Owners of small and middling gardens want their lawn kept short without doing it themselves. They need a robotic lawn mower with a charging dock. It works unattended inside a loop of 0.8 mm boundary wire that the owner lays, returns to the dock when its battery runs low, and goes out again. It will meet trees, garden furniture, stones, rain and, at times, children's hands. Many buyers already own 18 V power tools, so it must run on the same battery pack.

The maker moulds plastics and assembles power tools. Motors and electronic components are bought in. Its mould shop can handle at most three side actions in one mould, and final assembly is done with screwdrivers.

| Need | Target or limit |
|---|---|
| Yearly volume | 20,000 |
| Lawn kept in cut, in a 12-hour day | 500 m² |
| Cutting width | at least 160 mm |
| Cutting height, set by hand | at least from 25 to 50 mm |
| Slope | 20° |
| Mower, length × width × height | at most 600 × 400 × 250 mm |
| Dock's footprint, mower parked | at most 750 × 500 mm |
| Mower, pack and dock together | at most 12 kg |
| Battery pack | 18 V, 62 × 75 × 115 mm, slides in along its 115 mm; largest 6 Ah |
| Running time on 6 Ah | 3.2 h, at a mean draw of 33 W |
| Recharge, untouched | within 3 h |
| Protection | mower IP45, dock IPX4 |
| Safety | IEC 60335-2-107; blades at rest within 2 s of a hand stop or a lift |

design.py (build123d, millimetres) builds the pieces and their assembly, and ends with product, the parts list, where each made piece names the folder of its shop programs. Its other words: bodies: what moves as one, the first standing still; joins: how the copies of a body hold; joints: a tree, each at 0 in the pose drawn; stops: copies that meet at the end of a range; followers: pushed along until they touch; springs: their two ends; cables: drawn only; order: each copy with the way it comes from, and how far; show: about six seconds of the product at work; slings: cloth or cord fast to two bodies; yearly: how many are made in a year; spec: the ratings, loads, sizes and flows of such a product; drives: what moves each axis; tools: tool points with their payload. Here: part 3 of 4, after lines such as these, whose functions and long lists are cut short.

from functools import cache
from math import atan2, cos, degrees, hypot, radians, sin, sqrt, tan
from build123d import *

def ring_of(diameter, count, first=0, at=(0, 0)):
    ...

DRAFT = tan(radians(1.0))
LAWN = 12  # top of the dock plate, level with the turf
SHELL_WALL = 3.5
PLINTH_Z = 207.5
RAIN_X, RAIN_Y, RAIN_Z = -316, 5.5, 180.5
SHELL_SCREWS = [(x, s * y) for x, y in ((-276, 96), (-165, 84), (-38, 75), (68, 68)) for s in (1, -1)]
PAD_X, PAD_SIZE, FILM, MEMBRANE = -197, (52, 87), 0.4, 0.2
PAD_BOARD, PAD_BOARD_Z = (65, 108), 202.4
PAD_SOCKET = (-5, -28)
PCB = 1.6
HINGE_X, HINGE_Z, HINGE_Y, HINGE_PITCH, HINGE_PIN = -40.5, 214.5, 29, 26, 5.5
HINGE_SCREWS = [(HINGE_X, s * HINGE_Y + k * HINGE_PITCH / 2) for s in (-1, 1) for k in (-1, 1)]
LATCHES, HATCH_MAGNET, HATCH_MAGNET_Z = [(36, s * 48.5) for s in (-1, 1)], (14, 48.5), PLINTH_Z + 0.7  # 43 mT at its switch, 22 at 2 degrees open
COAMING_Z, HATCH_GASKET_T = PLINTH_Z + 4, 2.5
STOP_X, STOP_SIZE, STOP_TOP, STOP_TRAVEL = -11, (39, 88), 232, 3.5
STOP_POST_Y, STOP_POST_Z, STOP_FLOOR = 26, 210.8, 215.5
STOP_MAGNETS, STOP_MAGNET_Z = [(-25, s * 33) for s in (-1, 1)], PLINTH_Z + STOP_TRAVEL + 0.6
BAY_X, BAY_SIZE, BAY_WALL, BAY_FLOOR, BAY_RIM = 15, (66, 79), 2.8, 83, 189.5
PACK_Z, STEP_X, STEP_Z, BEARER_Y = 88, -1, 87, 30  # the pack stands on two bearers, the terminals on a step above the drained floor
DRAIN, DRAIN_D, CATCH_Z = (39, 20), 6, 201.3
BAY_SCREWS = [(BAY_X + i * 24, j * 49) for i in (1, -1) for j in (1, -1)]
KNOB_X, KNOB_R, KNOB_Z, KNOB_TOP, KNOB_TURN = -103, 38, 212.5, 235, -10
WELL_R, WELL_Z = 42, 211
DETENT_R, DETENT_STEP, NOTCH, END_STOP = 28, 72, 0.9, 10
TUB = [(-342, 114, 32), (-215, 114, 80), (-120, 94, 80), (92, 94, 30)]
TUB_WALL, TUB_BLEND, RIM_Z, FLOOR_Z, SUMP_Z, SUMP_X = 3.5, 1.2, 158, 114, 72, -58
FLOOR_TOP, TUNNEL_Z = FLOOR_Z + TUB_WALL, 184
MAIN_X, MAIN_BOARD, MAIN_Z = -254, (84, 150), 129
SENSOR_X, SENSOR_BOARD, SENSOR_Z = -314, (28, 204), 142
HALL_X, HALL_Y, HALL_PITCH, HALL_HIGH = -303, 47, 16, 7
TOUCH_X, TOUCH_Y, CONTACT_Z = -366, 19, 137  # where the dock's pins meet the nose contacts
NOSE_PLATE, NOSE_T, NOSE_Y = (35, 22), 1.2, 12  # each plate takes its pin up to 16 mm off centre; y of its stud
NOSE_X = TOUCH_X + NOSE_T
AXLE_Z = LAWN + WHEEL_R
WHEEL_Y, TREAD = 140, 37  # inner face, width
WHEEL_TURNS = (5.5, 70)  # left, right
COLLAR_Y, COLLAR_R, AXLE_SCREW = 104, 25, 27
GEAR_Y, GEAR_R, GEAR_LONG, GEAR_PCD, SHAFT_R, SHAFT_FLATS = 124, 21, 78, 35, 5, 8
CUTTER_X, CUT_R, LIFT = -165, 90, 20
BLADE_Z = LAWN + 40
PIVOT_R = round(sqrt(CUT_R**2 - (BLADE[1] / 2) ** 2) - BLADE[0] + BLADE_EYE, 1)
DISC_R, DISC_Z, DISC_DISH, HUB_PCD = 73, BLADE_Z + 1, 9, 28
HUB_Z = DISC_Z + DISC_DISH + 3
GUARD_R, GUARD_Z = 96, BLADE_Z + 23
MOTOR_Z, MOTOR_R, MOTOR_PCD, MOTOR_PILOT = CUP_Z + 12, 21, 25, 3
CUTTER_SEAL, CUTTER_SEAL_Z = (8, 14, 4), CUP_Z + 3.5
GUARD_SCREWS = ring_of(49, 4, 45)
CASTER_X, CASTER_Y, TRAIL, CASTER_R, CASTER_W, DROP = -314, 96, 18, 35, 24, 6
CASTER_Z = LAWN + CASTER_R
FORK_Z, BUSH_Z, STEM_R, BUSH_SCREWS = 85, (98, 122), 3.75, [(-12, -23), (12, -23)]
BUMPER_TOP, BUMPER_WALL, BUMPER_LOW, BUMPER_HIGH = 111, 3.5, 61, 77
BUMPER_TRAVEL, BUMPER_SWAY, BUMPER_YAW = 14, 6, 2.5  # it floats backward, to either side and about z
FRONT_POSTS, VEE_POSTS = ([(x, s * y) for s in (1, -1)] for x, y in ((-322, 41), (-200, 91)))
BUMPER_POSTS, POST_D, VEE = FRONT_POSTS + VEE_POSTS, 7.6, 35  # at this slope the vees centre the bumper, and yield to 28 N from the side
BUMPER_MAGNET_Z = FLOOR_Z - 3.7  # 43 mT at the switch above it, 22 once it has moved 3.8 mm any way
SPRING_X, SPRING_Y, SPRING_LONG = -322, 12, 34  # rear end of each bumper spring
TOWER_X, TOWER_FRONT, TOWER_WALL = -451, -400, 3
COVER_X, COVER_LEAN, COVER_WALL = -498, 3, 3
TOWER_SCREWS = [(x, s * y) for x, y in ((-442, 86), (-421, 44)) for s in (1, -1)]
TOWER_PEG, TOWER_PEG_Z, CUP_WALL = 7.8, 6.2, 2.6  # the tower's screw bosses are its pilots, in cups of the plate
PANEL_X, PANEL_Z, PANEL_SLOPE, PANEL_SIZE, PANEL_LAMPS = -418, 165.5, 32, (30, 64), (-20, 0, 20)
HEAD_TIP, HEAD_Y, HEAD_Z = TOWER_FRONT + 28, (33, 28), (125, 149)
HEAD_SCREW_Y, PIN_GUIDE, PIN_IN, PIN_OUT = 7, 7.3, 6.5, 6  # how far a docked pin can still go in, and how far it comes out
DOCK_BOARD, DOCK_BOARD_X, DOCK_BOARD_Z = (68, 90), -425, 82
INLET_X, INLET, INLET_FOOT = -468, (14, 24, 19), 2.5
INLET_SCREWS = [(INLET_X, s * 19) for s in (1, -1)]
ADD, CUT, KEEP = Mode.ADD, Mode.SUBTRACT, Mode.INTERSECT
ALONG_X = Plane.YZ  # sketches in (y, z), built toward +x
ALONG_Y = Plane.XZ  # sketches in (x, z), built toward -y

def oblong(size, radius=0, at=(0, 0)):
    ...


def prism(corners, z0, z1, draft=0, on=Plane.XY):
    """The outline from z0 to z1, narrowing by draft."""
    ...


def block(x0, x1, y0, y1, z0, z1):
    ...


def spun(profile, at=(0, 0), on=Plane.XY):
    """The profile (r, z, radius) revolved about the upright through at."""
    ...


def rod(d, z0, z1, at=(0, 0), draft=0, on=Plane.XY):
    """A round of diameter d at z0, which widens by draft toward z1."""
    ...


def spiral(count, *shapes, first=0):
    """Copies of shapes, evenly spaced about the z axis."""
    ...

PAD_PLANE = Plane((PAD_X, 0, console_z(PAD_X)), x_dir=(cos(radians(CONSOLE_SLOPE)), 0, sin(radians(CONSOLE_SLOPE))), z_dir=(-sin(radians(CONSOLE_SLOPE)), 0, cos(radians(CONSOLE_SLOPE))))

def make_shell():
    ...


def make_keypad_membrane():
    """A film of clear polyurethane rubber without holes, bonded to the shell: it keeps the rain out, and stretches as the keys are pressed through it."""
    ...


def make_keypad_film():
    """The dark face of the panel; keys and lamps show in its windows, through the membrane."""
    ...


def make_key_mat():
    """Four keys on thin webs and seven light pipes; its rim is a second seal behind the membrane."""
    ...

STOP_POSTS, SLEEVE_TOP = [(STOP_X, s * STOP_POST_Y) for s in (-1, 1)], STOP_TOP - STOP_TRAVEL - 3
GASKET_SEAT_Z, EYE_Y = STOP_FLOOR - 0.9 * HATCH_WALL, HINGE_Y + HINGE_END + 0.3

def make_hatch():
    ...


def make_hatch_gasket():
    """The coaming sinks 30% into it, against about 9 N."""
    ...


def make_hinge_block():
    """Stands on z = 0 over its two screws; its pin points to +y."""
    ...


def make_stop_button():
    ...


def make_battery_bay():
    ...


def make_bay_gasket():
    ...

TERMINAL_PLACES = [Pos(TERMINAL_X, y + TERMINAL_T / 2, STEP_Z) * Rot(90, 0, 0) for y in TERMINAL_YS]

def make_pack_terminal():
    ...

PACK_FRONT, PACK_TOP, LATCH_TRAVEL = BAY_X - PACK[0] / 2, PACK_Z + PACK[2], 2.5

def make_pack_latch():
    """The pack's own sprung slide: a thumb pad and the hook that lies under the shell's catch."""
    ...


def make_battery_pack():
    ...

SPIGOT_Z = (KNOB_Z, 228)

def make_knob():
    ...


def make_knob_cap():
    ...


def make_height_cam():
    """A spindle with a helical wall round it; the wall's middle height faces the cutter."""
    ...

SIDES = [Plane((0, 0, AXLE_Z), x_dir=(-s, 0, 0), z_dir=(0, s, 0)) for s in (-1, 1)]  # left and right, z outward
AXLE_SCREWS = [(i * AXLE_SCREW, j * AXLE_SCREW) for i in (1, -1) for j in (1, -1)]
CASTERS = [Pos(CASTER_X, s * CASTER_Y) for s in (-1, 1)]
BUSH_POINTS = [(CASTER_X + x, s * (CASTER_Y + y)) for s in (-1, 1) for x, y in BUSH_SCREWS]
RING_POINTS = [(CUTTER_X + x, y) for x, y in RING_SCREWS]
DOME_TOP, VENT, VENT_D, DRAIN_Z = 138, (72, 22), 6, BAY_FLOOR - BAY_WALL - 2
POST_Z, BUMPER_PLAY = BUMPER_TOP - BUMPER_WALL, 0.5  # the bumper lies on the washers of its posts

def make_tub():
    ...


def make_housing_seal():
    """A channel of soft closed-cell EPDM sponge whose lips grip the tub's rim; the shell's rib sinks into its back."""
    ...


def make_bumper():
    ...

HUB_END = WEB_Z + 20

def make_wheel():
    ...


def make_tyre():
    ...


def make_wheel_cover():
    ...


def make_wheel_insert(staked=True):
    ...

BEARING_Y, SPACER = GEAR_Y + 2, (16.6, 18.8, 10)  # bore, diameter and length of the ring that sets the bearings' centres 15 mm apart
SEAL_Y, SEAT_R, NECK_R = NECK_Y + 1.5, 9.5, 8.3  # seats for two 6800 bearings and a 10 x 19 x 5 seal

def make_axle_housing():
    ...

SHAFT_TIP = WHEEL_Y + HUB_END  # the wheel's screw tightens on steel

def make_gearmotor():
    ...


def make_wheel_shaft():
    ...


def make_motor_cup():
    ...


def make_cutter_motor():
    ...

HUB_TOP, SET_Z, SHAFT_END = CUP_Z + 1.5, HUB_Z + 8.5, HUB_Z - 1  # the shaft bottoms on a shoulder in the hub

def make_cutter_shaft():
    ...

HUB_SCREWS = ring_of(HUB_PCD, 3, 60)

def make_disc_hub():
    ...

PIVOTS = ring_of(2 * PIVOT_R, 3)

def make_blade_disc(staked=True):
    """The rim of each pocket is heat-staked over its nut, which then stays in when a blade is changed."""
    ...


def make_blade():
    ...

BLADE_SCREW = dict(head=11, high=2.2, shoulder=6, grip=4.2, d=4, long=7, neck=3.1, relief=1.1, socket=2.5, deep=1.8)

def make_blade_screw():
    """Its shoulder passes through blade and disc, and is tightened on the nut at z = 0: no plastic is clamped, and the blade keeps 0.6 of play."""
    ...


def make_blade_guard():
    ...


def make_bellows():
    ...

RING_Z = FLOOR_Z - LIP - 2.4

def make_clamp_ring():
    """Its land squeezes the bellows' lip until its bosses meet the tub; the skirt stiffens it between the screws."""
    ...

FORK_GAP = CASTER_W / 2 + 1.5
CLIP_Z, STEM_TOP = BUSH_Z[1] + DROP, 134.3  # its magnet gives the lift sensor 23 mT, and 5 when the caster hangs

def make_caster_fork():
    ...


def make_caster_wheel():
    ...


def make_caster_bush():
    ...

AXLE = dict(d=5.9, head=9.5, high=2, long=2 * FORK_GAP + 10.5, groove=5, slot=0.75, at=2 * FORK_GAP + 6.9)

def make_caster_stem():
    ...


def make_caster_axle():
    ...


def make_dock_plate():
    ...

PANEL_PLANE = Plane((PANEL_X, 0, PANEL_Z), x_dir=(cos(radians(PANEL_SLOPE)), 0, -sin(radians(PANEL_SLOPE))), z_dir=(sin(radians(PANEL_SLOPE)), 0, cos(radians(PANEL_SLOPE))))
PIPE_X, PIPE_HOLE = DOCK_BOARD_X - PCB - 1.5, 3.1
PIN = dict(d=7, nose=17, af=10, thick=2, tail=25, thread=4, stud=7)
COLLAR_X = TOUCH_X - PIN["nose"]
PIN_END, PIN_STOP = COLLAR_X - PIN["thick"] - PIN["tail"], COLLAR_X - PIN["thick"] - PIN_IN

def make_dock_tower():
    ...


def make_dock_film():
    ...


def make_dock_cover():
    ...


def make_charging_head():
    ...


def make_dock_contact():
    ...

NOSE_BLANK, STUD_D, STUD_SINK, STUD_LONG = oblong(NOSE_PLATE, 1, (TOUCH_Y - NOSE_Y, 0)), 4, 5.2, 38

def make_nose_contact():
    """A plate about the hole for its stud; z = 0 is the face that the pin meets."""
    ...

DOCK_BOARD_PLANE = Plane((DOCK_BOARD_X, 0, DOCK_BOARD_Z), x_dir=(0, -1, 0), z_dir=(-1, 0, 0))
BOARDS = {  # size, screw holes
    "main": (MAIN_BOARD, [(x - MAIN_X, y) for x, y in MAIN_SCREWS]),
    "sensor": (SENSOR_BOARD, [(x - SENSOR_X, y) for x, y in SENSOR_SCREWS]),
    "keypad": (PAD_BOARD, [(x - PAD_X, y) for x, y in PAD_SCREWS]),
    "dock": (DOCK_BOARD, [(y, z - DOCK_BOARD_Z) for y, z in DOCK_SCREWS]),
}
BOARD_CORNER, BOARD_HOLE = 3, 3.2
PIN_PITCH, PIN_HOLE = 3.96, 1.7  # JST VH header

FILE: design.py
def bare_board(name):
    size, holes = BOARDS[name]
    with BuildPart() as board:
        with BuildSketch():
            RectangleRounded(*size, BOARD_CORNER)
            with Locations(holes):
                Circle(BOARD_HOLE / 2, mode=CUT)
            for on, _, kind, x, y in SOCKETS.values():
                if (on, kind) == (name, "power"):
                    with Locations([(x, y + k * PIN_PITCH) for k in (-1, 0, 1)]):
                        Circle(PIN_HOLE / 2, mode=CUT)
        extrude(amount=PCB)
    return board.part


def make_main_board():
    return bare_board("main")


def make_sensor_board():
    return bare_board("sensor")


def make_keypad_board():
    return bare_board("keypad")


def make_dock_board():
    return bare_board("dock")


BALL_Z, BALL_SEAT = KNOB_Z + NOTCH - 3, 2.1  # the ball sinks into the end of its spring
SPRINGS = {  # wire, outer diameter, active coils, free and fitted length
    "bumper": (0.9, 8.6, 13, 41, SPRING_LONG),  # 14 N for both at rest, and 0.38 J over the travel
    "contact": (0.6, 9.2, 5, 27, COLLAR_X - PIN["thick"] - TOWER_FRONT),
    "stop": (0.8, 12.6, 4, 20, STOP_TOP - 2.2 - STOP_FLOOR),
    "detent": (0.7, 5.8, 6, 16, BALL_Z - BALL_SEAT - 196),
}


def coil(name):
    wire, outer, _, _, long = SPRINGS[name]
    return ring(outer - 2 * wire, outer, long)


def make_bumper_spring():
    return coil("bumper")


def make_contact_spring():
    return coil("contact")


def make_stop_spring():
    return coil("stop")

def make_detent_spring():
    return coil("detent")


# ---------------------------------------------------------------- bought parts

def ring(bore, outside, high):
    with BuildPart() as part:
        with BuildSketch():
            Circle(outside / 2)
            if bore:
                Circle(bore / 2, mode=CUT)
        extrude(amount=high)
    return part.part


def pan_screw(d, long, head, high, point=0.0):
    """z = 0 is under the head. With a point it forms its own thread."""
    tip = [(d * 0.1, -long), (d / 2, point - long)] if point else [(d * 0.39, -long), (d / 2, d * 0.12 - long)]
    with BuildPart() as screw:
        add(spun([(0, -long), *tip, (d / 2, 0), (head / 2, 0), (head / 2, high * 0.5), (head * 0.32, high), (0, high)]))
        add([block(-a, a, -b, b, high * 0.4, high + 1) for a, b in ((d * 0.45, d * 0.1), (d * 0.1, d * 0.45))], mode=CUT)
    return screw.part


def button_screw(long):  # ISO 7380 M4
    with BuildPart() as screw:
        add(spun([(0, -long), (1.55, -long), (2, 0.48 - long), (2, 0), (3.8, 0), (3.8, 0.4), (2.6, 2.2, 2.4), (0, 2.2)]))
        add(prism(ring_of(2.89, 6), 0.9, 3), mode=CUT)
    return screw.part


def make_nose_stud():
    """z = 0 is its flush head; the ribbed neck under it bites into the plate."""
    r, neck = STUD_D / 2, STUD_D / 2 + 0.07
    with BuildPart() as stud:
        add(spun([(0, 0), (STUD_SINK / 2, 0), (neck, STUD_SINK / 2 - neck), (neck, NOSE_T), (r, NOSE_T + 0.2), (r, STUD_LONG - 0.5), (r - 0.45, STUD_LONG), (0, STUD_LONG)]))
    return stud.part


def make_set_screw():
    with BuildPart() as screw:
        add(spun([(0, -6), (1.55, -6), (2, -5.5), (2, 0), (0, 0)]))
        add(prism(ring_of(2.31, 6), -2.3, 1), mode=CUT)
    return screw.part


def make_nut():  # M4
    with BuildPart() as nut:
        add(prism(ring_of(8.08, 6), 0, 3.2))
        add(spun([(2, 0), (3.5, 0), (4.1, 0.43), (4.1, 2.77), (3.5, 3.2), (2, 3.2)]), mode=KEEP)
    return nut.part


def make_lock_nut():  # ISO 10511 M4
    with BuildPart() as nut:
        add([make_nut(), spun([(2, 3.2), (3.3, 3.2), (2.8, 5), (2, 5)])])
    return nut.part


def e_clip(groove, outside):
    with BuildPart() as clip:
        add(ring(groove, outside, 0.7))
        add(prism([(0, -0.42 * groove), (outside, -0.6 * groove), (outside, 0.6 * groove), (0, 0.42 * groove)], -1, 1), mode=CUT)
    return clip.part


def o_ring(bore, cord):
    with BuildPart() as part:
        Torus((bore + cord) / 2, cord / 2)
    return part.part


def make_ball():
    with BuildPart() as ball:
        Sphere(3)
    return ball.part


def make_dock_inlet():
    """Its mouth, with a key and two pins, faces +y; its leads leave toward the board."""
    wide, long, high = INLET
    mouth = (0, high - wide / 2)
    with BuildPart() as inlet:
        add([prism(oblong((wide, long), 2), 0, high), prism(oblong((wide, 50), 4), 0, INLET_FOOT)])
        add([rod(4.3, -1, 4, (0, y)) for _, y in INLET_SCREWS], mode=CUT)
        add(rod(10, -long, 8 - long / 2, mouth, on=ALONG_Y) - block(-0.8, 0.8, 0, long, mouth[1] + 4, high), mode=CUT)
        add([rod(1.5, 2 - long / 2, 0, at, on=ALONG_Y) for at in ring_of(4.5, 2, 0, mouth)])
    return inlet.part


def make_vent_plug():
    """Four legs with barbs, under a head that carries the membrane."""
    r = VENT_D / 2
    with BuildPart() as vent:
        add(spun([(0, 2), (0, 1), (r - 0.9, 1), (r - 0.9, -TUB_WALL - 1.6), (r - 0.2, -TUB_WALL - 1.6), (r + 0.35, -TUB_WALL - 0.3), (r + 0.35, -TUB_WALL), (r - 0.05, -TUB_WALL), (r - 0.05, 0), (6, 0), (6, 2, 0.6)]))
        add(spiral(4, block(0, r + 1, -0.6, 0.6, -TUB_WALL - 2, -0.5)), mode=CUT)
    return vent.part


def make_seal_lip():
    """The rubber inside a bonded seal; it stands proud of the steel ring until the screw is tight, and its centring lip keeps it on the thread."""
    with BuildPart() as lip:
        add(spun([(1.88, 0.3), (2.3, 0.25), (2.45, -0.15), (2.65, -0.15), (2.99, 0), (2.99, 1), (2.65, 1.15), (2.45, 1.15), (2.3, 0.75), (1.88, 0.7)]))
    return lip.part


def lip_seal(bore, outside, wide):
    r, rim = bore / 2, outside / 2
    with BuildPart() as seal:
        add(spun([(r, 0.5), (r + 1, 0.5), (r + 1.4, wide - 1.4), (rim - 1.1, wide - 1.4), (rim - 1.1, 0), (rim, 0), (rim, wide), (r + 0.4, wide)]))
    return seal.part


def make_ring_terminal():
    with BuildPart() as lug:
        add([rod(8, 0, 0.8), block(0, 8, -1.8, 1.8, 0, 0.8), rod(3.4, 6, 12, (0, 1.7), on=ALONG_X)])
        add([rod(4.3, -1, 2), rod(2.2, 7, 13, (0, 1.7), on=ALONG_X)], mode=CUT)
    return lug.part


def make_hall_switch():
    """Its flange lies on z = 0 and its body hangs between the two bosses; the element is 1 mm behind the body's end."""
    with BuildPart() as sensor:
        add([prism(oblong((7, HALL_PITCH + 7), 2), 0, 1.5), block(-3.5, 3.5, -4.6, 4.6, 0.1 - HALL_HIGH, 0)])
        add([rod(3.1, -1, 2, (0, s * HALL_PITCH / 2)) for s in (1, -1)], mode=CUT)
    return sensor.part


PLUGS = {"power": (11.8, 8.5, 9), "signal": (17.4, 5.8, 7), "switch": (9.9, 5.8, 7)}  # JST VH 3-way, XH 6-way and XH 3-way


def socket(kind):
    long, wide, high = PLUGS[kind]
    with BuildPart() as part:
        Box(long, wide, high, align=(Align.CENTER, Align.CENTER, Align.MIN))
        add([block(0.8 - long / 2, long / 2 - 0.8, 0.8 - wide / 2, wide / 2 - 0.8, 2, high + 1), block(-0.8, 0.8, 0, wide, 3, high + 1)], mode=CUT)
    return part.part


def plug(kind):
    long, wide, high = PLUGS[kind]
    with BuildPart() as part:
        add([block(0.8 - long / 2, long / 2 - 0.8, 0.78 - wide / 2, wide / 2 - 0.78, 2, high + 2.5), block(-0.7, 0.7, 0, wide / 2, 3.2, high + 2.5), block(-long / 2, long / 2, -wide / 2, wide / 2, high + 1.5, high + 2.5)])
    return part.part


# ---------------------------------------------------------------- where the small parts sit

FLIP = Rot(180, 0, 0)
BOARD_PLACES = {"main": Pos(MAIN_X, 0, MAIN_Z), "sensor": Pos(SENSOR_X, 0, SENSOR_Z), "keypad": Pos(PAD_X, 0, PAD_BOARD_Z), "dock": DOCK_BOARD_PLANE.location}
SOCKETS = {  # board, reference, kind, x and y on the board; each lies along y
    "pack": ("main", "J1", "power", 35, 55), "charge": ("main", "J2", "power", -35, 0),
    "right phases": ("main", "J3", "power", 35, 38), "left phases": ("main", "J4", "power", 35, -37), "cutter phases": ("main", "J5", "power", 35, 0),
    "right halls": ("main", "J6", "signal", 35, 19), "left halls": ("main", "J7", "signal", 35, -55), "cutter halls": ("main", "J8", "signal", 35, -19),
    "keypad": ("main", "J9", "signal", -35, -32), "sensors": ("main", "J10", "signal", -35, 17),
    "stop": ("main", "J11", "signal", -35, 52), "right bumper": ("main", "J12", "switch", -35, 34), "left bumper": ("main", "J13", "switch", -35, -49), "rain": ("main", "J14", "switch", -35, -15),
    "sensor board": ("sensor", "J1", "signal", 0, 34), "keypad board": ("keypad", "J1", "signal", *PAD_SOCKET), "dock contacts": ("dock", "J2", "power", 0, 30),
}


def socket_place(name):
    board, _, _, x, y = SOCKETS[name]
    return BOARD_PLACES[board] * (Pos(x, y) * Rot(0, 180, 0) if board == "keypad" else Pos(x, y, PCB)) * Rot(0, 0, 90)


def sockets(kind):
    return [name for name, s in SOCKETS.items() if s[2] == kind]


def plug_top(name, along=0):
    return tuple((socket_place(name) * Pos(along, 0, PLUGS[SOCKETS[name][2]][2] + 2.5)).position)


def facing(at, way, x_dir=None):
    return Plane(at, x_dir=x_dir, z_dir=way).location


CUTTER, KNOB = Pos(CUTTER_X, 0), Pos(KNOB_X, 0)
AXLES = [side.location for side in SIDES]
HUBS = [axle * Rot(0, 0, turn) for axle, turn in zip(AXLES, WHEEL_TURNS)]
WHEELS = [hub * Pos(0, 0, WHEEL_Y) for hub in HUBS]
BLADES = [CUTTER * Rot(0, 0, 120 * k) * Pos(PIVOT_R, 0) for k in range(3)]
NOSE_PLACES = [facing((TOUCH_X, s * NOSE_Y, CONTACT_Z), (1, 0, 0), (0, s, 0)) for s in (-1, 1)]
PIN_PLACES = [facing((PIN_END, s * TOUCH_Y, CONTACT_Z), (1, 0, 0), (0, 0, 1)) for s in (-1, 1)]
NOSE_INSIDE = TUB[0][0] + TUB_WALL + DRAFT * (RIM_Z - CONTACT_Z + 4)
RAIN_INSIDE = RAIN_Z - SHELL_WALL
# No plastic lies in a charging joint: each lug is clamped between two nuts on a nose stud, or between a pin's shoulder and its nut.
NOSE_NUTS = [facing((NOSE_INSIDE, s * NOSE_Y, CONTACT_Z), (1, 0, 0), (0, 0, 1)) for s in (-1, 1)]
NOSE_LUGS, PIN_LUGS, ON_LUG = [place * Pos(0, 0, 3.2) for place in NOSE_NUTS], [place * FLIP for place in PIN_PLACES], Pos(0, 0, 0.8)
RAIN_LUGS = [facing((RAIN_X, s * RAIN_Y, RAIN_INSIDE), (0, 0, -1), (1, 0, 0)) for s in (-1, 1)]
ROOF_HALL_Z = PLINTH_Z - SHELL_WALL - HALL_HIGH
HALLS = [Pos(HALL_X, s * HALL_Y, FLOOR_TOP + HALL_HIGH) for s in (-1, 1)] + [Pos(*HATCH_MAGNET, ROOF_HALL_Z) * Rot(0, 180, 90)]
STOP_SWITCHES = [Pos(*at, ROOF_HALL_Z) * Rot(0, 180, 0) for at in STOP_MAGNETS]
# Every sensor's magnet is glued in with its north pole up. That is the field that the lift sensors, which lie face up above theirs, turn on at; the switches take either pole.
MAGNETS = ([Pos(CASTER_X, s * CASTER_Y, STEM_TOP) for s in (-1, 1)] + [Pos(HALL_X, s * HALL_Y, BUMPER_MAGNET_Z) for s in (-1, 1)]
           + [Pos(*HATCH_MAGNET, HATCH_MAGNET_Z)] + [Pos(*at, STOP_MAGNET_Z) for at in STOP_MAGNETS])
LATCH_MAGNETS = [Pos(*at, z) for z in (PLINTH_Z + 0.2, COAMING_Z - 0.3) for at in LATCHES]  # they attract in pairs
SEALED = {  # each screw that passes a wall of the dry room carries a captive bonded seal
    "shell": [Pos(*at, TUNNEL_Z - 3) * FLIP for at in SHELL_SCREWS],
    "gearmotor": [axle * Pos(*at, GEAR_Y + 3) for axle in AXLES for at in ring_of(GEAR_PCD, 4)],
    "rain": [Pos(RAIN_X, s * RAIN_Y, RAIN_Z) for s in (-1, 1)],
    "hinge": [Pos(*at, PLINTH_Z - SHELL_WALL) * FLIP for at in HINGE_SCREWS],
}
SEALS, ON_SEAL = [place for places in SEALED.values() for place in places], Pos(0, 0, 1)
PIPE_Z = DOCK_BOARD_Z + DOCK_BOARD[1] / 2 + 0.5

if __name__ == "__main__":
    screw_4, long_screw_4, screw_3, short_screw_3 = pan_screw(3.9, 13, 7.4, 3.2, 3.1), pan_screw(3.9, 16, 7.4, 3.2, 3.1), pan_screw(2.9, 9.5, 5.5, 2.4, 2.3), pan_screw(2.9, 8, 5.5, 2.4, 2.3)
    m3x8, m4x10, m4x8, m5x12 = pan_screw(3, 8, 5.6, 2.4), pan_screw(4, 10, 8, 3.1), pan_screw(4, 8, 8, 3.1), pan_screw(5, 12, 9.5, 3.7)
    nut, lock_nut, magnet, lug, hall_switch, electrode = make_nut(), make_lock_nut(), ring(0, 6, 3), make_ring_terminal(), make_hall_switch(), button_screw(10)
    wheel, tyre, wheel_cover, insert, housing, gearmotor, wheel_shaft = make_wheel(), make_tyre(), make_wheel_cover(), make_wheel_insert(), make_axle_housing(), make_gearmotor(), make_wheel_shaft()
    outer_ring, bearing_spacer, inner_ring, shaft_seal, axle_o_ring, wheel_washer = ring(13, 19, 5), ring(*SPACER), ring(10, 12.9, 5), lip_seal(2 * SHAFT_R, 2 * SEAT_R, 5), o_ring(49, 2), ring(5.3, 15, 1)
    fork, caster_wheel, bush, stem, caster_axle, stem_clip, axle_clip = make_caster_fork(), make_caster_wheel(), make_caster_bush(), make_caster_stem(), make_caster_axle(), e_clip(6, 12), e_clip(5, 11)
    blade, blade_screw, terminal, hinge_block, nose_contact, dock_contact = make_blade(), make_blade_screw(), make_pack_terminal(), make_hinge_block(), make_nose_contact(), make_dock_contact()
    bumper_spring, stop_spring, bumper_washer, stop_washer, light_pipe = make_bumper_spring(), make_stop_spring(), ring(4.3, 30, 1.5), ring(3.2, 9, 0.8), ring(0, 3, 43)
    sealing_washer, seal_ring, seal_lip = ring(3.8, 7.4, 1), ring(6, 9, 1), make_seal_lip()
    contact_spring, nose_stud, latch_magnet = make_contact_spring(), make_nose_stud(), ring(0, 8, 3)
    headers, plugs = {kind: socket(kind) for kind in PLUGS}, {kind: plug(kind) for kind in PLUGS}
    caster_axles = [c * facing((TRAIL, -FORK_GAP - 3.4, CASTER_Z), (0, 1, 0), (1, 0, 0)) for c in CASTERS]
    assembly = Compound(children=[
        Location() * make_dock_plate(),  # Dock plate-1
        Location() * make_dock_tower(),  # Dock tower-1
        Location() * make_dock_cover(),  # Dock cover-1
        Location() * make_charging_head(),  # Charging head-1
        PANEL_PLANE.location * Pos(0, 0, -FILM) * make_dock_film(),  # Dock film-1
        *[place * dock_contact for place in PIN_PLACES],  # Dock contact
        *[facing((TOWER_FRONT, s * TOUCH_Y, CONTACT_Z), (1, 0, 0)) * contact_spring for s in (-1, 1)],  # Contact spring
        BOARD_PLACES["dock"] * make_dock_board(),  # Dock board-1
        Pos(INLET_X, 0, LAWN) * make_dock_inlet(),  # Dock inlet-1
        *[Pos(*at, LAWN + INLET_FOOT) * screw_4 for at in INLET_SCREWS],  # Inlet screw
        *[Pos(PIPE_X, y, PIPE_Z) * light_pipe for y in PANEL_LAMPS],  # Light pipe
        *[Pos(*at, TOWER_PEG_Z - CUP_WALL) * FLIP * long_screw_4 for at in TOWER_SCREWS],  # Tower screw
        *[facing((TOWER_FRONT - TOWER_WALL, s * HEAD_SCREW_Y, CONTACT_Z), (-1, 0, 0)) * screw_3 for s in (-1, 1)],  # Head screw
        Location() * make_tub(),  # Tub-1
        Location() * make_housing_seal(),  # Housing seal-1
        Location() * make_shell(),  # Shell-1
        *[place * ON_SEAL * long_screw_4 for place in SEALED["shell"]],  # Shell screw
        *[place * seal_ring for place in SEALS],  # Seal ring
        *[place * seal_lip for place in SEALS],  # Seal lip
        *[facing((NOSE_X + 0.8, s * NOSE_Y, CONTACT_Z), (-1, 0, 0)) * sealing_washer for s in (-1, 1)],  # Sealing washer
        Pos(*VENT, SUMP_Z + TUB_WALL) * make_vent_plug(),  # Vent plug-1
        PAD_PLANE.location * Pos(0, 0, -FILM - MEMBRANE) * make_keypad_membrane(),  # Keypad membrane-1
        PAD_PLANE.location * Pos(0, 0, -FILM) * make_keypad_film(),  # Keypad film-1
        Location() * make_key_mat(),  # Key mat-1
        BOARD_PLACES["keypad"] * make_keypad_board(),  # Keypad board-1
        BOARD_PLACES["main"] * make_main_board(),  # Main board-1
        BOARD_PLACES["sensor"] * make_sensor_board(),  # Sensor board-1
        *[BOARD_PLACES[name] * (Pos(*at) * FLIP if name == "keypad" else Pos(*at, PCB)) * short_screw_3 for name in BOARDS for at in BOARDS[name][1]],  # Board screw
        *[socket_place(name) * headers["power"] for name in sockets("power")],  # Power socket
        *[socket_place(name) * headers["signal"] for name in sockets("signal")],  # Signal socket
        *[socket_place(name) * headers["switch"] for name in sockets("switch")],  # Switch socket
        *[socket_place(name) * plugs["power"] for name in sockets("power")],  # Power plug
        *[socket_place(name) * plugs["signal"] for name in sockets("signal")],  # Signal plug
        *[socket_place(name) * plugs["switch"] for name in sockets("switch")],  # Switch plug
        *[place * hall_switch for place in HALLS],  # Hall switch
        *[place * hall_switch for place in STOP_SWITCHES],  # Stop switch
        *[place * Pos(0, s * HALL_PITCH / 2, 1.5) * short_screw_3 for place in HALLS + STOP_SWITCHES for s in (-1, 1)],  # Sensor screw
        *[place * magnet for place in MAGNETS],  # Magnet
        *[place * latch_magnet for place in LATCH_MAGNETS],  # Latch magnet
        *[place * ON_SEAL * electrode for place in SEALED["rain"]],  # Rain electrode
        *[place * nose_contact for place in NOSE_PLACES],  # Nose contact
        *[place * nose_stud for place in NOSE_PLACES],  # Nose stud
        *[place * lug for place in NOSE_LUGS + RAIN_LUGS + PIN_LUGS],  # Ring terminal
        *[place * nut for place in NOSE_NUTS + [place * ON_LUG for place in RAIN_LUGS]],  # Terminal nut
        *[place * ON_LUG * lock_nut for place in NOSE_LUGS + PIN_LUGS],  # Lug nut
        Location() * make_hatch(),  # Hatch-1
        Pos(BAY_X, 0, GASKET_SEAT_Z - HATCH_GASKET_T) * make_hatch_gasket(),  # Hatch gasket-1
        *[Pos(HINGE_X, s * HINGE_Y, PLINTH_Z) * Rot(0, 0, 90 - 90 * s) * hinge_block for s in (-1, 1)],  # Hinge block
        *[place * ON_SEAL * screw_4 for place in SEALED["hinge"]],  # Hinge screw
        Location() * make_stop_button(),  # Stop button-1
        *[Pos(*at, STOP_FLOOR) * stop_spring for at in STOP_POSTS],  # Stop spring
        *[Pos(*at, STOP_POST_Z - 0.8) * stop_washer for at in STOP_POSTS],  # Stop washer
        *[Pos(*at, STOP_POST_Z - 0.8) * FLIP * screw_3 for at in STOP_POSTS],  # Stop screw
        Location() * make_battery_bay(),  # Battery bay-1
        Pos(BAY_X, 0, BAY_RIM) * make_bay_gasket(),  # Bay gasket-1
        *[Pos(*at, BAY_RIM - 2.5) * FLIP * screw_4 for at in BAY_SCREWS],  # Bay screw
        *[place * terminal for place in TERMINAL_PLACES],  # Pack terminal
        Pos(*DRAIN, BAY_FLOOR - BAY_WALL - 3) * ring(DRAIN_D, 12, 3),  # Drain washer-1
        Location() * make_battery_pack(),  # Battery pack-1
        Location() * make_pack_latch(),  # Pack latch-1
        KNOB * make_knob(),  # Knob-1
        KNOB * make_knob_cap(),  # Knob cap-1
        KNOB * Pos(0, 0, SPIGOT_Z[1] + 2) * screw_4,  # Knob screw-1
        KNOB * make_height_cam(),  # Height cam-1
        KNOB * Pos(0, 0, KNOB_Z - 1.8) * o_ring(16, 2),  # Spindle O-ring-1
        Pos(KNOB_X - DETENT_R, 0, BALL_Z) * make_ball(),  # Detent ball-1
        Pos(KNOB_X - DETENT_R, 0, 196) * make_detent_spring(),  # Detent spring-1
        CUTTER * make_motor_cup(),  # Motor cup-1
        CUTTER * make_cutter_motor(),  # Cutter motor-1
        CUTTER * make_cutter_shaft(),  # Cutter shaft-1
        CUTTER * Pos(0, 0, MOTOR_Z - 0.75) * o_ring(34, 2),  # Motor O-ring-1
        CUTTER * Pos(0, 0, MOTOR_Z - 0.58) * o_ring(16, 1.5),  # Pilot O-ring-1
        CUTTER * Pos(0, 0, CUTTER_SEAL_Z + CUTTER_SEAL[2]) * FLIP * lip_seal(*CUTTER_SEAL),  # Cutter seal-1
        *[CUTTER * Pos(*at, MOTOR_Z - 3) * FLIP * m3x8 for at in ring_of(MOTOR_PCD, 4)],  # Motor screw
        CUTTER * make_bellows(),  # Bellows-1
        CUTTER * make_clamp_ring(),  # Clamp ring-1
        *[Pos(*at, RING_Z) * FLIP * screw_4 for at in RING_POINTS],  # Ring screw
        CUTTER * make_blade_guard(),  # Blade guard-1
        *[CUTTER * Pos(*at, GUARD_Z) * FLIP * screw_3 for at in GUARD_SCREWS],  # Guard screw
        CUTTER * make_disc_hub(),  # Disc hub-1
        CUTTER * facing((9, 0, SET_Z), (1, 0, 0)) * make_set_screw(),  # Set screw-1
        CUTTER * make_blade_disc(),  # Blade disc-1
        *[CUTTER * Pos(*at, HUB_Z - 3) * FLIP * m4x8 for at in HUB_SCREWS],  # Disc screw
        *[place * Pos(0, 0, BLADE_Z) * blade for place in BLADES],  # Blade
        *[place * Pos(0, 0, DISC_Z + 3) * FLIP * blade_screw for place in BLADES],  # Blade screw
        *[CUTTER * Pos(*at, DISC_Z + 3) * lock_nut for at in PIVOTS],  # Blade nut
        *[axle * housing for axle in AXLES],  # Axle housing
        *[axle * Pos(0, 0, COLLAR_Y - 1.4) * axle_o_ring for axle in AXLES],  # Axle O-ring
        *[axle * Pos(*at, COLLAR_Y + 3) * screw_4 for axle in AXLES for at in AXLE_SCREWS],  # Housing screw
        *[axle * gearmotor for axle in AXLES],  # Gearmotor
        *[hub * wheel_shaft for hub in HUBS],  # Wheel shaft
        *[place * ON_SEAL * m4x10 for place in SEALED["gearmotor"]],  # Gearmotor screw
        *[axle * Pos(0, 0, BEARING_Y + z) * outer_ring for axle in AXLES for z in (0, 5 + SPACER[2])],  # Bearing outer ring
        *[axle * Pos(0, 0, BEARING_Y + 5) * bearing_spacer for axle in AXLES],  # Bearing spacer
        *[axle * Pos(0, 0, BEARING_Y + z) * inner_ring for axle in AXLES for z in (0, 5 + SPACER[2])],  # Bearing inner ring
        *[axle * Pos(0, 0, SEAL_Y) * shaft_seal for axle in AXLES],  # Shaft seal
        *[place * wheel for place in WHEELS],  # Wheel
        *[place * tyre for place in WHEELS],  # Tyre
        *[place * Pos(0, 0, HUB_END) * wheel_washer for place in WHEELS],  # Wheel washer
        *[place * Pos(0, 0, HUB_END + 1) * m5x12 for place in WHEELS],  # Wheel screw
        *[place * wheel_cover for place in WHEELS],  # Wheel cover
        *[place * Rot(0, 0, turn) * insert for place in WHEELS for turn in (0, 180)],  # Wheel insert
        *[c * Rot(0, 0, turn) * bush for c, turn in zip(CASTERS, (180, 0))],  # Caster bush
        *[Pos(*at, FLOOR_Z - 3) * FLIP * screw_4 for at in BUSH_POINTS],  # Bush screw
        *[c * fork for c in CASTERS],  # Caster fork
        *[c * Pos(0, 0, FORK_Z) * stem for c in CASTERS],  # Caster stem
        *[c * Pos(0, 0, CLIP_Z + 0.02) * stem_clip for c in CASTERS],  # Stem clip
        *[place * caster_axle for place in caster_axles],  # Caster axle
        *[place * Pos(0, 0, AXLE["at"] + 0.02) * axle_clip for place in caster_axles],  # Axle clip
        *[c * facing((TRAIL, 0, CASTER_Z), (0, 1, 0)) * caster_wheel for c in CASTERS],  # Caster wheel
        Location() * make_bumper(),  # Bumper-1
        *[facing((SPRING_X, s * SPRING_Y, BUMPER_TOP - BUMPER_WALL / 2), (-1, 0, 0)) * bumper_spring for s in (-1, 1)],  # Bumper spring
        *[Pos(*at, POST_Z - 1.5) * bumper_washer for at in BUMPER_POSTS],  # Bumper washer
        *[Pos(*at, POST_Z - 1.5) * FLIP * screw_4 for at in BUMPER_POSTS],  # Bumper screw
    ])


# ---------------------------------------------------------------- the product

ORANGE, BLACK, GREY = "#f47b20 plastic", "#1c1c1e plastic", "#3a3b3e plastic"


def made(material, finish, **more):
    return {"material": material, "finish": finish, **more}


def tapped(d, pitch, points, z0, z1):
    return [{"male": False, "d": d, "pitch": pitch, "from": [*at, z0], "to": [*at, z1]} for at in points]


MADE = {
    "Dock plate": made("PP-GF30", BLACK), "Dock tower": made("ASA", BLACK), "Dock cover": made("ASA", ORANGE), "Charging head": made("ASA", BLACK), "Dock film": made("PET", GREY),
    "Dock contact": made("brass C260", "nickel", threads=[{"male": True, "d": PIN["thread"], "pitch": 0.7, "from": [0, 0, -0.7], "to": [0, 0, -PIN["stud"]]}]),
    "Nose contact": made("brass C260", "nickel"), "Pack terminal": made("brass C260", "tin"),
    "Dock board": made("FR4", "green plastic"), "Main board": made("FR4", "green plastic"), "Sensor board": made("FR4", "green plastic"), "Keypad board": made("FR4", "green plastic"),
    "Tub": made("PP-GF30", BLACK), "Housing seal": made("foam", "black rubber"), "Shell": made("ASA", ORANGE), "Bumper": made("ASA", BLACK),
    "Keypad membrane": made("rubber", "clear"), "Hatch gasket": made("foam", "black rubber"), "Contact spring": made("stainless steel 304", "stainless steel"),
    "Keypad film": made("PET", "#2a2b2e plastic"), "Key mat": made("silicone", "white plastic"), "Hatch": made("ASA", BLACK), "Hinge block": made("PA6-GF30", BLACK), "Stop button": made("ASA", "#e8192c plastic"),
    "Battery bay": made("PC-ABS V0", GREY), "Bay gasket": made("foam", "black rubber"), "Knob": made("ASA", BLACK), "Knob cap": made("ASA", BLACK), "Height cam": made("acetal (POM)", "white plastic"),
    "Motor cup": made("PBT-GF30", GREY), "Bellows": made("rubber EPDM", "black rubber"), "Clamp ring": made("PP-GF30", BLACK), "Blade guard": made("PP-GF30", BLACK),
    "Disc hub": made("aluminium 6061-T6", "aluminium", threads=tapped(4, 0.7, HUB_SCREWS, HUB_Z, HUB_Z + 5) + [{"male": False, "d": 4, "pitch": 0.7, "from": [9, 0, SET_Z], "to": [3.5, 0, SET_Z]}]),
    "Blade disc": made("PA6-GF30", BLACK, set=True), "Blade": made("stainless steel 420", "stainless steel"),
    "Blade screw": made("bolt steel 23MnB4", "zinc steel", threads=[{"male": True, "d": 4, "pitch": 0.7, "from": [0, 0, -BLADE_SCREW["relief"]], "to": [0, 0, -BLADE_SCREW["long"]]}]),
    "Axle housing": made("zinc", "black paint"), "Wheel": made("PA6-GF30", BLACK), "Tyre": made("rubber NR", "black rubber"), "Wheel cover": made("ASA", BLACK), "Wheel insert": made("ASA", ORANGE, set=True),
    "Caster bush": made("acetal (POM)", BLACK), "Caster fork": made("PA6-GF30", BLACK), "Caster wheel": made("PA6", BLACK), "Caster stem": made("stainless steel 304", "stainless steel"), "Caster axle": made("stainless steel 304", "stainless steel"),
    "Bumper spring": made("stainless steel 304", "stainless steel"), "Stop spring": made("stainless steel 304", "stainless steel"), "Detent spring": made("stainless steel 304", "stainless steel"),
}
GEARMOTOR = "brushless planetary gear motor 42 mm, 18 V 20 W, 120:1, 40 rpm, 3 N m, with Hall sensors"
CUTTER_MOTOR = "brushless motor 42 mm, 18 V 50 W, 3100 rpm, with Hall sensors"
PACK_NAME = "lithium-ion power-tool battery pack 18 V 6 Ah, with latch, protection board and thermistor"
BONDED_SEAL = "self-centring bonded seal M4, 4.6 x 9 x 1, nitrile"
LOCKED = " with locking patch"
STANDARD = {
    "TAPPING 3.9x16": ["Shell screw", "Tower screw"], "TAPPING 3.9x13": ["Inlet screw", "Bay screw", "Knob screw", "Ring screw", "Housing screw", "Bush screw", "Bumper screw", "Hinge screw"],
    "TAPPING 2.9x9.5": ["Head screw", "Stop screw", "Guard screw"], "TAPPING 2.9x8": ["Board screw", "Sensor screw"],
    "ISO7045 M3x8" + LOCKED: ["Motor screw"], "ISO7045 M4x8" + LOCKED: ["Disc screw"], "ISO7045 M4x10" + LOCKED: ["Gearmotor screw"],
    "ISO7045 M5x12" + LOCKED: ["Wheel screw"], "ISO7380 M4x10" + LOCKED: ["Rain electrode"], "ISO4026 M4x6" + LOCKED: ["Set screw"],
    "ISO4032 M4": ["Terminal nut"], "ISO10511 M4": ["Blade nut", "Lug nut"], "DIN6799 6": ["Stem clip"], "DIN6799 5": ["Axle clip"],
    "BEARING 6800": ["Bearing outer ring", "Bearing inner ring"],
    "ORING 49x2": ["Axle O-ring"], "ORING 34x2": ["Motor O-ring"], "ORING 16x2": ["Spindle O-ring"], "ORING 16x1.5": ["Pilot O-ring"], "MAGNET 6x3": ["Magnet"], "MAGNET 8x3": ["Latch magnet"], "BALL 6": ["Detent ball"],
}

UNITS = {
    "Gearmotor": {"bought": GEARMOTOR, "finish": "zinc steel", "material": "steel", "grams": 590, "threads": tapped(4, 0.7, ring_of(GEAR_PCD, 4), GEAR_Y, GEAR_Y - 9)},
    "Wheel shaft": {"bought": GEARMOTOR, "finish": "steel", "material": "steel", "grams": 36, "threads": tapped(5, 0.8, [(0, 0)], SHAFT_TIP, SHAFT_TIP - 14)},
    "Cutter motor": {"bought": CUTTER_MOTOR, "finish": "aluminium", "material": "steel", "grams": 440, "threads": tapped(3, 0.5, ring_of(MOTOR_PCD, 4), MOTOR_Z, MOTOR_Z + 7)},
    "Cutter shaft": {"bought": CUTTER_MOTOR, "finish": "steel", "material": "steel", "grams": 32},
    "Battery pack": {"bought": PACK_NAME, "finish": GREY, "material": "ABS", "grams": 898},
    "Pack latch": {"bought": PACK_NAME, "finish": ORANGE, "material": "acetal (POM)", "grams": 2},
    "Bearing spacer": {"bought": "turned spacer ring 16.6 x 18.8 x 10, steel", "finish": "steel", "material": "steel"},
    "Shaft seal": {"bought": "rotary shaft seal 10 x 19 x 5, NBR", "finish": "black rubber", "material": "rubber NBR", "grams": 2},
    "Cutter seal": {"bought": "rotary shaft seal 8 x 14 x 4, NBR", "finish": "black rubber", "material": "rubber NBR", "grams": 1},
    "Hall switch": {"bought": "Hall switch, flange mount, three-wire, 3 to 24 V, either pole, conducts from 28 mT and opens under 22", "finish": BLACK, "material": "PA6", "grams": 2},
    "Stop switch": {"bought": "programmable Hall window switch, flange mount, three-wire, 3 to 24 V, either pole, conducts only between 8 and 22 mT", "finish": BLACK, "material": "PA6", "grams": 2},
    "Nose stud": {"bought": "self-clinching flush stud M4 x 38, phosphor bronze, nickel plated", "finish": "nickel", "material": "phosphor bronze", "threads": [{"male": True, "d": STUD_D, "pitch": 0.7, "from": [0, 0, 3], "to": [0, 0, STUD_LONG]}]},
    "Bumper washer": {"bought": "mudguard washer 4.3 x 30 x 1.5", "finish": "stainless steel", "material": "stainless steel 304"},
    "Ring terminal": {"bought": "ring terminal 1.5 mm2, M4", "finish": "tin", "material": "copper", "grams": 0.6},
    "Sealing washer": {"bought": "sealing washer 3.8 x 7.4 x 1, EPDM", "finish": "black rubber", "material": "rubber EPDM"},
    "Seal ring": {"bought": BONDED_SEAL, "finish": "stainless steel", "material": "stainless steel 304", "grams": 0.28},
    "Seal lip": {"bought": BONDED_SEAL, "finish": "black rubber", "material": "rubber NBR", "grams": 0.02},
    "Drain washer": {"bought": "self-adhesive closed-cell EPDM foam washer 6 x 12 x 3", "finish": "black rubber", "material": "foam"},
    "Vent plug": {"bought": "snap-in vent plug with ePTFE membrane and sealing lip, for a 6 mm hole", "finish": "white plastic", "material": "PA6"},
    "Dock inlet": {"bought": "keyed two-pole socket with foot and leads, IP67, 5 A", "finish": BLACK, "material": "PA6", "grams": 8},
    "Light pipe": {"bought": "light pipe 3 x 43", "finish": "clear", "material": "PC", "grams": 0.4},
    **{name: {"bought": f"large washer ISO7093 {size}", "finish": "stainless steel", "material": "stainless steel 304"} for name, size in (("Stop washer", "M3, 9 x 0.8"), ("Wheel washer", "M5, 15 x 1"))},
    **{f"{kind.title()} {half}": {"bought": f"JST {series} {word}", "finish": "white plastic", "material": "PA6", "grams": 1}
       for kind, series in (("power", "VH 3-way 10 A"), ("signal", "XH 6-way 3 A"), ("switch", "XH 3-way 3 A")) for half, word in (("socket", "board header"), ("plug", "crimp plug housing"))},
}
PIECES = {**{name: {"folder": name.lower().replace(" ", "_"), **entry} for name, entry in MADE.items()}, **{name: {"bought": size, **({"finish": "stainless steel"} if size[:3] in ("ISO", "TAP", "DIN", "BAL") else {})} for size, names in STANDARD.items() for name in names}, **UNITS}


def some(name, first, last=0):
    return [f"{name}-{k}" for k in range(first, (last or first) + 1)]


def one(*names):
    return [f"{name}-1" for name in names]


def plug_copy(name, half):
    kind = SOCKETS[name][2]
    return f"{kind.title()} {half}-{sockets(kind).index(name) + 1}"


def on_board(board, half):
    return [plug_copy(name, half) for name, s in SOCKETS.items() if s[0] == board]


UP, DOWN, FRONT, REAR, LEFT, RIGHT = [0, 0, 1], [0, 0, -1], [-1, 0, 0], [1, 0, 0], [0, -1, 0], [0, 1, 0]
HANDS = [(1, "left", -1, LEFT, RIGHT), (2, "right", 1, RIGHT, LEFT)]  # copy, name, sign of y, outward, inward
BODIES = {
    "dock": one("Dock plate"),
    "dock cover": one("Dock cover"),
    **{f"{hand} contact": [f"Dock contact-{k}", f"Ring terminal-{k + 4}", f"Lug nut-{k + 2}"] for k, hand, *_ in HANDS},
    "chassis": one("Tub", "Housing seal", "Shell", "Keypad film", "Keypad membrane", "Key mat", "Keypad board", "Main board", "Sensor board", "Battery bay", "Bay gasket", "Spindle O-ring", "Detent spring", "Bellows", "Clamp ring", "Vent plug", "Drain washer")
    + some("Shell screw", 1, 8) + some("Seal ring", 1, len(SEALS)) + some("Seal lip", 1, len(SEALS)) + some("Board screw", 1, 14) + some("Ring screw", 1, 6) + [c for b in ("main", "sensor", "keypad") for half in ("socket", "plug") for c in on_board(b, half)]
    + some("Hall switch", 1, 3) + some("Sensor screw", 1, 10) + some("Pack terminal", 1, 3) + some("Housing screw", 1, 8) + some("Gearmotor screw", 1, 8)
    + [c for n in ("Rain electrode", "Nose contact", "Nose stud", "Lug nut", "Stop switch", "Latch magnet", "Sealing washer", "Hinge block", "Axle housing", "Axle O-ring", "Gearmotor", "Bearing spacer", "Shaft seal", "Caster bush", "Bumper spring") for c in some(n, 1, 2)]
    + [c for n in ("Ring terminal", "Terminal nut", "Bay screw", "Hinge screw", "Bearing outer ring", "Bush screw", "Bumper washer", "Bumper screw") for c in some(n, 1, 4)],
    **{f"{hand} wheel": [f"{n}-{k}" for n in ("Wheel shaft", "Wheel", "Tyre", "Wheel washer", "Wheel screw", "Wheel cover")] + some("Wheel insert", 2 * k - 1, 2 * k) + some("Bearing inner ring", 2 * k - 1, 2 * k) for k, hand, *_ in HANDS},
    **{f"{hand} caster": [f"{n}-{k}" for n in ("Caster fork", "Caster stem", "Stem clip", "Magnet", "Caster axle", "Axle clip")] for k, hand, *_ in HANDS},
    **{f"{hand} caster wheel": some("Caster wheel", k) for k, hand, *_ in HANDS},
    "knob": one("Knob", "Knob cap", "Knob screw", "Height cam"),
    "detent": one("Detent ball"),
    "carrier": one("Motor cup", "Cutter motor", "Motor O-ring", "Pilot O-ring", "Cutter seal", "Blade guard") + some("Motor screw", 1, 4) + some("Guard screw", 1, 4),
    "disc": one("Cutter shaft", "Disc hub", "Set screw", "Blade disc") + [c for n in ("Disc screw", "Blade screw", "Blade nut") for c in some(n, 1, 3)],
    **{f"blade {k}": some("Blade", k) for k in (1, 2, 3)},
    "bumper": one("Bumper") + some("Magnet", 3, 4),
    "hatch": one("Hatch", "Hatch gasket") + some("Magnet", 5) + some("Latch magnet", 3, 4) + some("Stop spring", 1, 2),
    "stop button": one("Stop button") + some("Magnet", 6, 7) + some("Stop washer", 1, 2) + some("Stop screw", 1, 2),
    "pack": one("Battery pack"),
    "pack latch": one("Pack latch"),
}
JOINS = [
    ["Dock film-1", "Dock tower-1", "glue"], ["Keypad membrane-1", "Shell-1", "glue"], ["Keypad film-1", "Keypad membrane-1", "glue"], ["Knob cap-1", "Knob-1", "snap"], ["Housing seal-1", "Tub-1", "press"],
    ["Bay gasket-1", "Battery bay-1", "glue"], ["Drain washer-1", "Battery bay-1", "glue"], ["Vent plug-1", "Tub-1", "snap"], ["Hatch gasket-1", "Hatch-1", "glue"], ["Cutter seal-1", "Motor cup-1", "press"],
    *[[pipe, "Dock tower-1", "glue"] for pipe in some("Light pipe", 1, 3)], *[["Battery bay-1", blade, "overmould"] for blade in some("Pack terminal", 1, 3)], *[["Blade disc-1", nut, "stake"] for nut in some("Blade nut", 1, 3)],
    *[[f"Magnet-{k}", seat, "glue"] for k, seat in enumerate(one("Bumper", "Bumper", "Hatch", "Stop button", "Stop button"), 3)],
    *[[f"Latch magnet-{k}", seat, "glue"] for k, seat in enumerate(one("Shell", "Shell", "Hatch", "Hatch"), 1)], *[[f"Nose stud-{k}", f"Nose contact-{k}", "press"] for k in (1, 2)],
    *[[plug_copy(name, "socket"), f"{s[0].title()} board-1", "solder"] for name, s in SOCKETS.items()],
    *[[plug_copy(name, "plug"), plug_copy(name, "socket"), "press"] for name in SOCKETS],  # the plugs latch in their headers as sold
    *[join for k in (1, 2) for join in ([f"Tyre-{k}", f"Wheel-{k}", "press"], [f"Wheel cover-{k}", f"Wheel-{k}", "snap"], [f"Caster stem-{k}", f"Caster fork-{k}", "press"], [f"Magnet-{k}", f"Caster stem-{k}", "glue"], [f"Shaft seal-{k}", f"Axle housing-{k}", "press"])],
    *[join for k in (1, 2, 3, 4) for join in ([f"Wheel insert-{k}", f"Wheel cover-{(k + 1) // 2}", "stake"], [f"Bearing outer ring-{k}", f"Axle housing-{(k + 1) // 2}", "press"], [f"Bearing inner ring-{k}", f"Wheel shaft-{(k + 1) // 2}", "press"])],
]
OFF_DOCK, DOCK_STOP, HATCH_OPEN = 520, HEAD_TIP - TOUCH_X, 95
JOINTS = [
    {"name": "travel", "type": "turn-slide", "on": "dock", "moves": "chassis", "at": [0, 0, AXLE_Z], "axis": REAR, "about": UP, "range": {"slide": [DOCK_STOP, OFF_DOCK], "turn": [-90, 90]}, "after": {"travel.slide": OFF_DOCK}, "comes_out": True, "lifts_off": True},
    {"name": "dock cover", "type": "slide", "on": "dock", "moves": "dock cover", "at": [COVER_X, 0, LAWN], "axis": UP, "range": [0, 60], "loose": True},
    *[{"name": f"{hand} contact", "type": "slide", "on": "dock", "moves": f"{hand} contact", "at": [HEAD_TIP, s * TOUCH_Y, CONTACT_Z], "axis": REAR, "range": [-PIN_IN, PIN_OUT]} for _, hand, s, *_ in HANDS],
    *[{"name": f"{hand} wheel", "type": "hinge", "on": "chassis", "moves": f"{hand} wheel", "at": [0, s * WHEEL_Y, AXLE_Z], "axis": RIGHT} for _, hand, s, *_ in HANDS],
    *[{"name": f"{hand} caster", "type": "turn-slide", "on": "chassis", "moves": f"{hand} caster", "at": [CASTER_X, s * CASTER_Y, FLOOR_Z], "axis": DOWN, "range": {"slide": [0, DROP], "turn": [-180, 180]}, "after": {"travel.slide": OFF_DOCK}, "holds_by": "load"} for _, hand, s, *_ in HANDS],  # they swivel without end, and drop only when the mower is lifted
    *[{"name": f"{hand} caster wheel", "type": "hinge", "on": f"{hand} caster", "moves": f"{hand} caster wheel", "at": [CASTER_X + TRAIL, s * CASTER_Y, CASTER_Z], "axis": RIGHT} for _, hand, s, *_ in HANDS],
    {"name": "height knob", "type": "hinge", "on": "chassis", "moves": "knob", "at": [KNOB_X, 0, WELL_Z], "axis": DOWN, "range": [-2 * DETENT_STEP, 2 * DETENT_STEP], "holds_by": ["Detent ball-1", "Knob-1"]},
    {"name": "detent", "type": "slide", "on": "chassis", "moves": "detent", "at": [KNOB_X - DETENT_R, 0, BALL_Z], "axis": DOWN, "range": [0, 2]},
    {"name": "cutting height", "type": "slide", "on": "chassis", "moves": "carrier", "at": [CUTTER_X, 0, FLOOR_Z], "axis": UP, "range": [-LIFT, LIFT + 1]},
    {"name": "cutter", "type": "hinge", "on": "carrier", "moves": "disc", "at": [CUTTER_X, 0, MOTOR_Z], "axis": UP},
    *[{"name": f"blade {k}", "type": "hinge", "on": "disc", "moves": f"blade {k}", "at": [CUTTER_X + x, y, BLADE_Z], "axis": UP, "holds_by": "load"} for k, (x, y) in enumerate(PIVOTS, 1)],
    {"name": "bumper", "type": "turn-slide", "on": "chassis", "moves": "bumper", "at": [VEE_POSTS[0][0], 0, BUMPER_TOP], "axis": REAR, "about": UP, "range": {"slide": [0, BUMPER_TRAVEL], "turn": [-BUMPER_YAW, BUMPER_YAW]}, "after": {"bumper.slide": BUMPER_TRAVEL / 2}},
    {"name": "hatch", "type": "hinge", "on": "chassis", "moves": "hatch", "at": [HINGE_X, 0, HINGE_Z], "axis": LEFT, "range": [0, HATCH_OPEN], "holds_by": "hand"},  # two pairs of magnets keep it shut with 18 N, of which the gasket takes 7, and open it leans on its stop
    {"name": "stop button", "type": "slide", "on": "hatch", "moves": "stop button", "at": [STOP_X, 0, STOP_FLOOR], "axis": DOWN, "range": [0, STOP_TRAVEL]},
    {"name": "pack", "type": "slide", "on": "chassis", "moves": "pack", "at": [BAY_X, 0, PACK_Z], "axis": UP, "range": [0, 130], "comes_out": True, "holds_by": ["Pack latch-1", "Shell-1"], "after": {"hatch": HATCH_OPEN, "pack latch": LATCH_TRAVEL}},
    {"name": "pack latch", "type": "slide", "on": "pack", "moves": "pack latch", "at": [PACK_FRONT, 0, CATCH_Z], "axis": REAR, "range": [0, LATCH_TRAVEL]},
]


SEAL_NUMBERS = {name: [k for k, seal in enumerate(SEALS, 1) if any(seal is place for place in places)] for name, places in SEALED.items()}


def put(copies, way=None, travel=30, **more):
    return {"put": copies, **({"from": way, "travel": travel} if way else {}), **more}


def group(name, *steps):
    return {"group": name, "steps": list(steps)}


def sealed(name, screw, way, travel=30, part=slice(None)):
    """The screws of one joint. Each comes from its supplier with the seal on its thread, and is driven with it."""
    copies, tip = list(enumerate(SEAL_NUMBERS[name], 1))[part], [-v for v in way]
    return [*[group(f"{screw.lower()} {n}", put(some(screw, n)), put([f"Seal ring-{k}", f"Seal lip-{k}"], tip, 20)) for n, k in copies], put([f"@{screw.lower()} {n}" for n, _ in copies], way, travel)]


def board_group(name, way):
    return group(f"{name} board", put(one(f"{name.title()} board")), put(on_board(name, "socket"), way))


def drive_unit(k, hand, _, out, inward):
    return [
        group(f"{hand} gearmotor", put([f"Gearmotor-{k}", f"Wheel shaft-{k}"])),
        group(f"{hand} drive", put(some("Axle housing", k)), *[put(copies, inward, 60) for copies in ([f"Bearing outer ring-{2 * k}", f"Bearing inner ring-{2 * k}"], some("Bearing spacer", k), [f"Bearing outer ring-{2 * k - 1}", f"Bearing inner ring-{2 * k - 1}"])],
              put([f"@{hand} gearmotor"], inward, 90),
              *sealed("gearmotor", "Gearmotor screw", out, part=slice(4 * k - 4, 4 * k)), put(some("Shaft seal", k), out, 40), put(some("Axle O-ring", k), inward, 70)),
        put([f"@{hand} drive"], out, 70), put(some("Housing screw", 4 * k - 3, 4 * k), out)]


def caster_unit(k, hand, *_):
    return [
        group(f"{hand} caster", put(some("Caster fork", k)), put(some("Caster stem", k), DOWN, 100), put(some("Caster bush", k), UP, 45), put(some("Stem clip", k), FRONT, 15), put(some("Magnet", k), UP),
              put(some("Caster wheel", k), DOWN, 60), put(some("Caster axle", k), LEFT, 45), put(some("Axle clip", k), FRONT, 15)),
        put([f"@{hand} caster"], DOWN, 80), put(some("Bush screw", 2 * k - 1, 2 * k), DOWN)]


def wheel_unit(k, hand, _, out, inward):
    return [
        group(f"{hand} wheel", put(some("Wheel", k)), put(some("Tyre", k), out, 45)), put([f"@{hand} wheel"], out, 45), put(some("Wheel washer", k), out), put(some("Wheel screw", k), out),
        group(f"{hand} cover", put(some("Wheel cover", k)), put(some("Wheel insert", 2 * k - 1, 2 * k), out)), put([f"@{hand} cover"], out)]


SHELL_PLUGS = [plug_copy(name, "plug") for name in ("pack", "keypad", "stop", "rain")]
ORDER = [
    put(one("Dock plate")),
    group("tower", put(one("Dock tower")), put(some("Contact spring", 1, 2), REAR), put(some("Dock contact", 1, 2), REAR, 60), put(some("Ring terminal", 5, 6), FRONT, 60), put(some("Lug nut", 3, 4), FRONT, 60),
          put(one("Charging head"), REAR, 60), put(some("Head screw", 1, 2), FRONT, 60), board_group("dock", FRONT), put(["@dock board"], FRONT, 40), put(some("Board screw", 15, 18), FRONT, 40),
          put(on_board("dock", "plug"), FRONT), put(some("Light pipe", 1, 3), UP, 60), put(one("Dock film"), list(PANEL_PLANE.z_dir))),
    put(["@tower"], UP), put(some("Tower screw", 1, 4), DOWN), put(one("Dock inlet"), UP), put(some("Inlet screw", 1, 2), UP), put(one("Dock cover"), UP, 190),
    group(
        "mower", put(one("Tub")), put(one("Vent plug"), UP, 90), put(one("Height cam"), UP, 60),
        group("motor", put(one("Cutter motor", "Cutter shaft"))), group("cup", put(one("Motor cup")), put(one("Motor O-ring", "Pilot O-ring"), UP, 90), put(["@motor"], UP, 110), put(some("Motor screw", 1, 4), DOWN), put(one("Cutter seal"), DOWN), put(one("Disc hub"), DOWN), put(one("Set screw"), REAR, 45)),
        put(["@cup"], UP, 180), put(one("Bellows"), DOWN, 70), put(one("Clamp ring"), DOWN, 70), put(some("Ring screw", 1, 6), DOWN),
        *[step for hand in HANDS for step in drive_unit(*hand)],
        put(some("Sealing washer", 1, 2), FRONT), *[group(f"{hand} nose contact", put(some("Nose contact", k)), put(some("Nose stud", k), FRONT, 45)) for k, hand, *_ in HANDS], put(["@left nose contact", "@right nose contact"], FRONT, 45),
        *[put(some(name, 1, 2), path=[[12, 0, 0], [0, 0, 40]]) for name in ("Terminal nut", "Ring terminal", "Lug nut")],
        put(some("Hall switch", 1, 2), UP, 60), put(some("Sensor screw", 1, 4), UP, 60), board_group("main", UP), put(["@main board"], UP, 60), board_group("sensor", UP), put(["@sensor board"], UP),
        put(some("Board screw", 1, 8), UP, 50), put([plug for plug in on_board("main", "plug") + on_board("sensor", "plug") if plug not in SHELL_PLUGS], UP, 50), put(one("Housing seal"), UP, 80),
        group("top", put(one("Shell")), *sealed("rain", "Rain electrode", UP), put(some("Ring terminal", 3, 4), DOWN, 80), put(some("Terminal nut", 3, 4), DOWN, 80), put(one("Keypad membrane"), UP), put(one("Keypad film"), UP), put(one("Key mat"), DOWN, 110),
              board_group("keypad", DOWN), put(["@keypad board"], DOWN, 110), put(some("Board screw", 9, 14), DOWN, 110), put(on_board("keypad", "plug"), DOWN, 100), put(some("Hall switch", 3) + some("Stop switch", 1, 2), DOWN, 100), put(some("Sensor screw", 5, 10), DOWN, 100),
              put(some("Latch magnet", 1, 2), UP),
              group("hatch", put(one("Hatch")), put(some("Latch magnet", 3, 4) + some("Magnet", 5), DOWN), put(one("Hatch gasket"), DOWN), put(some("Stop spring", 1, 2), UP), group("button", put(one("Stop button")), put(some("Magnet", 6, 7), DOWN)), put(["@button"], UP),
                    put(some("Stop washer", 1, 2), DOWN), put(some("Stop screw", 1, 2), DOWN), *[put(some("Hinge block", k), path=[[0, -10 * s, 0], [0, 0, -20]]) for k, _, s, *_ in HANDS]),
              put(["@hatch"], UP), *sealed("hinge", "Hinge screw", DOWN, 100),
              group("bay", put(some("Pack terminal", 1, 3)), put(one("Battery bay"), DOWN), put(one("Drain washer"), DOWN), put(one("Bay gasket"), UP), group("pack", put(one("Battery pack", "Pack latch"))), put(["@pack"], UP, 120)),
              put(["@bay"], DOWN, 100), put(some("Bay screw", 1, 4), DOWN, 120)),
        put(SHELL_PLUGS, UP, 50), put(["@top"], UP, 150), *sealed("shell", "Shell screw", DOWN, 160), *[step for hand in HANDS for step in caster_unit(*hand)],
        group("bumper", put(one("Bumper")), put(some("Magnet", 3, 4), UP), put(some("Bumper spring", 1, 2), REAR, 20)), put(["@bumper"], DOWN, 110), put(some("Bumper washer", 1, 4), DOWN, 100), put(some("Bumper screw", 1, 4), DOWN, 100),
        put(one("Blade guard"), DOWN, 70), put(some("Guard screw", 1, 4), DOWN),
        group("disc", put(one("Blade disc")), put(some("Blade nut", 1, 3), UP), put(some("Blade", 1, 3), DOWN), put(some("Blade screw", 1, 3), DOWN)), put(["@disc"], DOWN), put(some("Disc screw", 1, 3), DOWN),
        put(one("Spindle O-ring"), UP), put(one("Detent spring"), UP, 40), put(one("Detent ball"), UP), put(one("Knob"), UP), put(one("Knob screw"), UP), put(one("Knob cap"), UP),
        *[step for hand in HANDS for step in wheel_unit(*hand)]),
    put(["@mower"], REAR, OFF_DOCK),
]
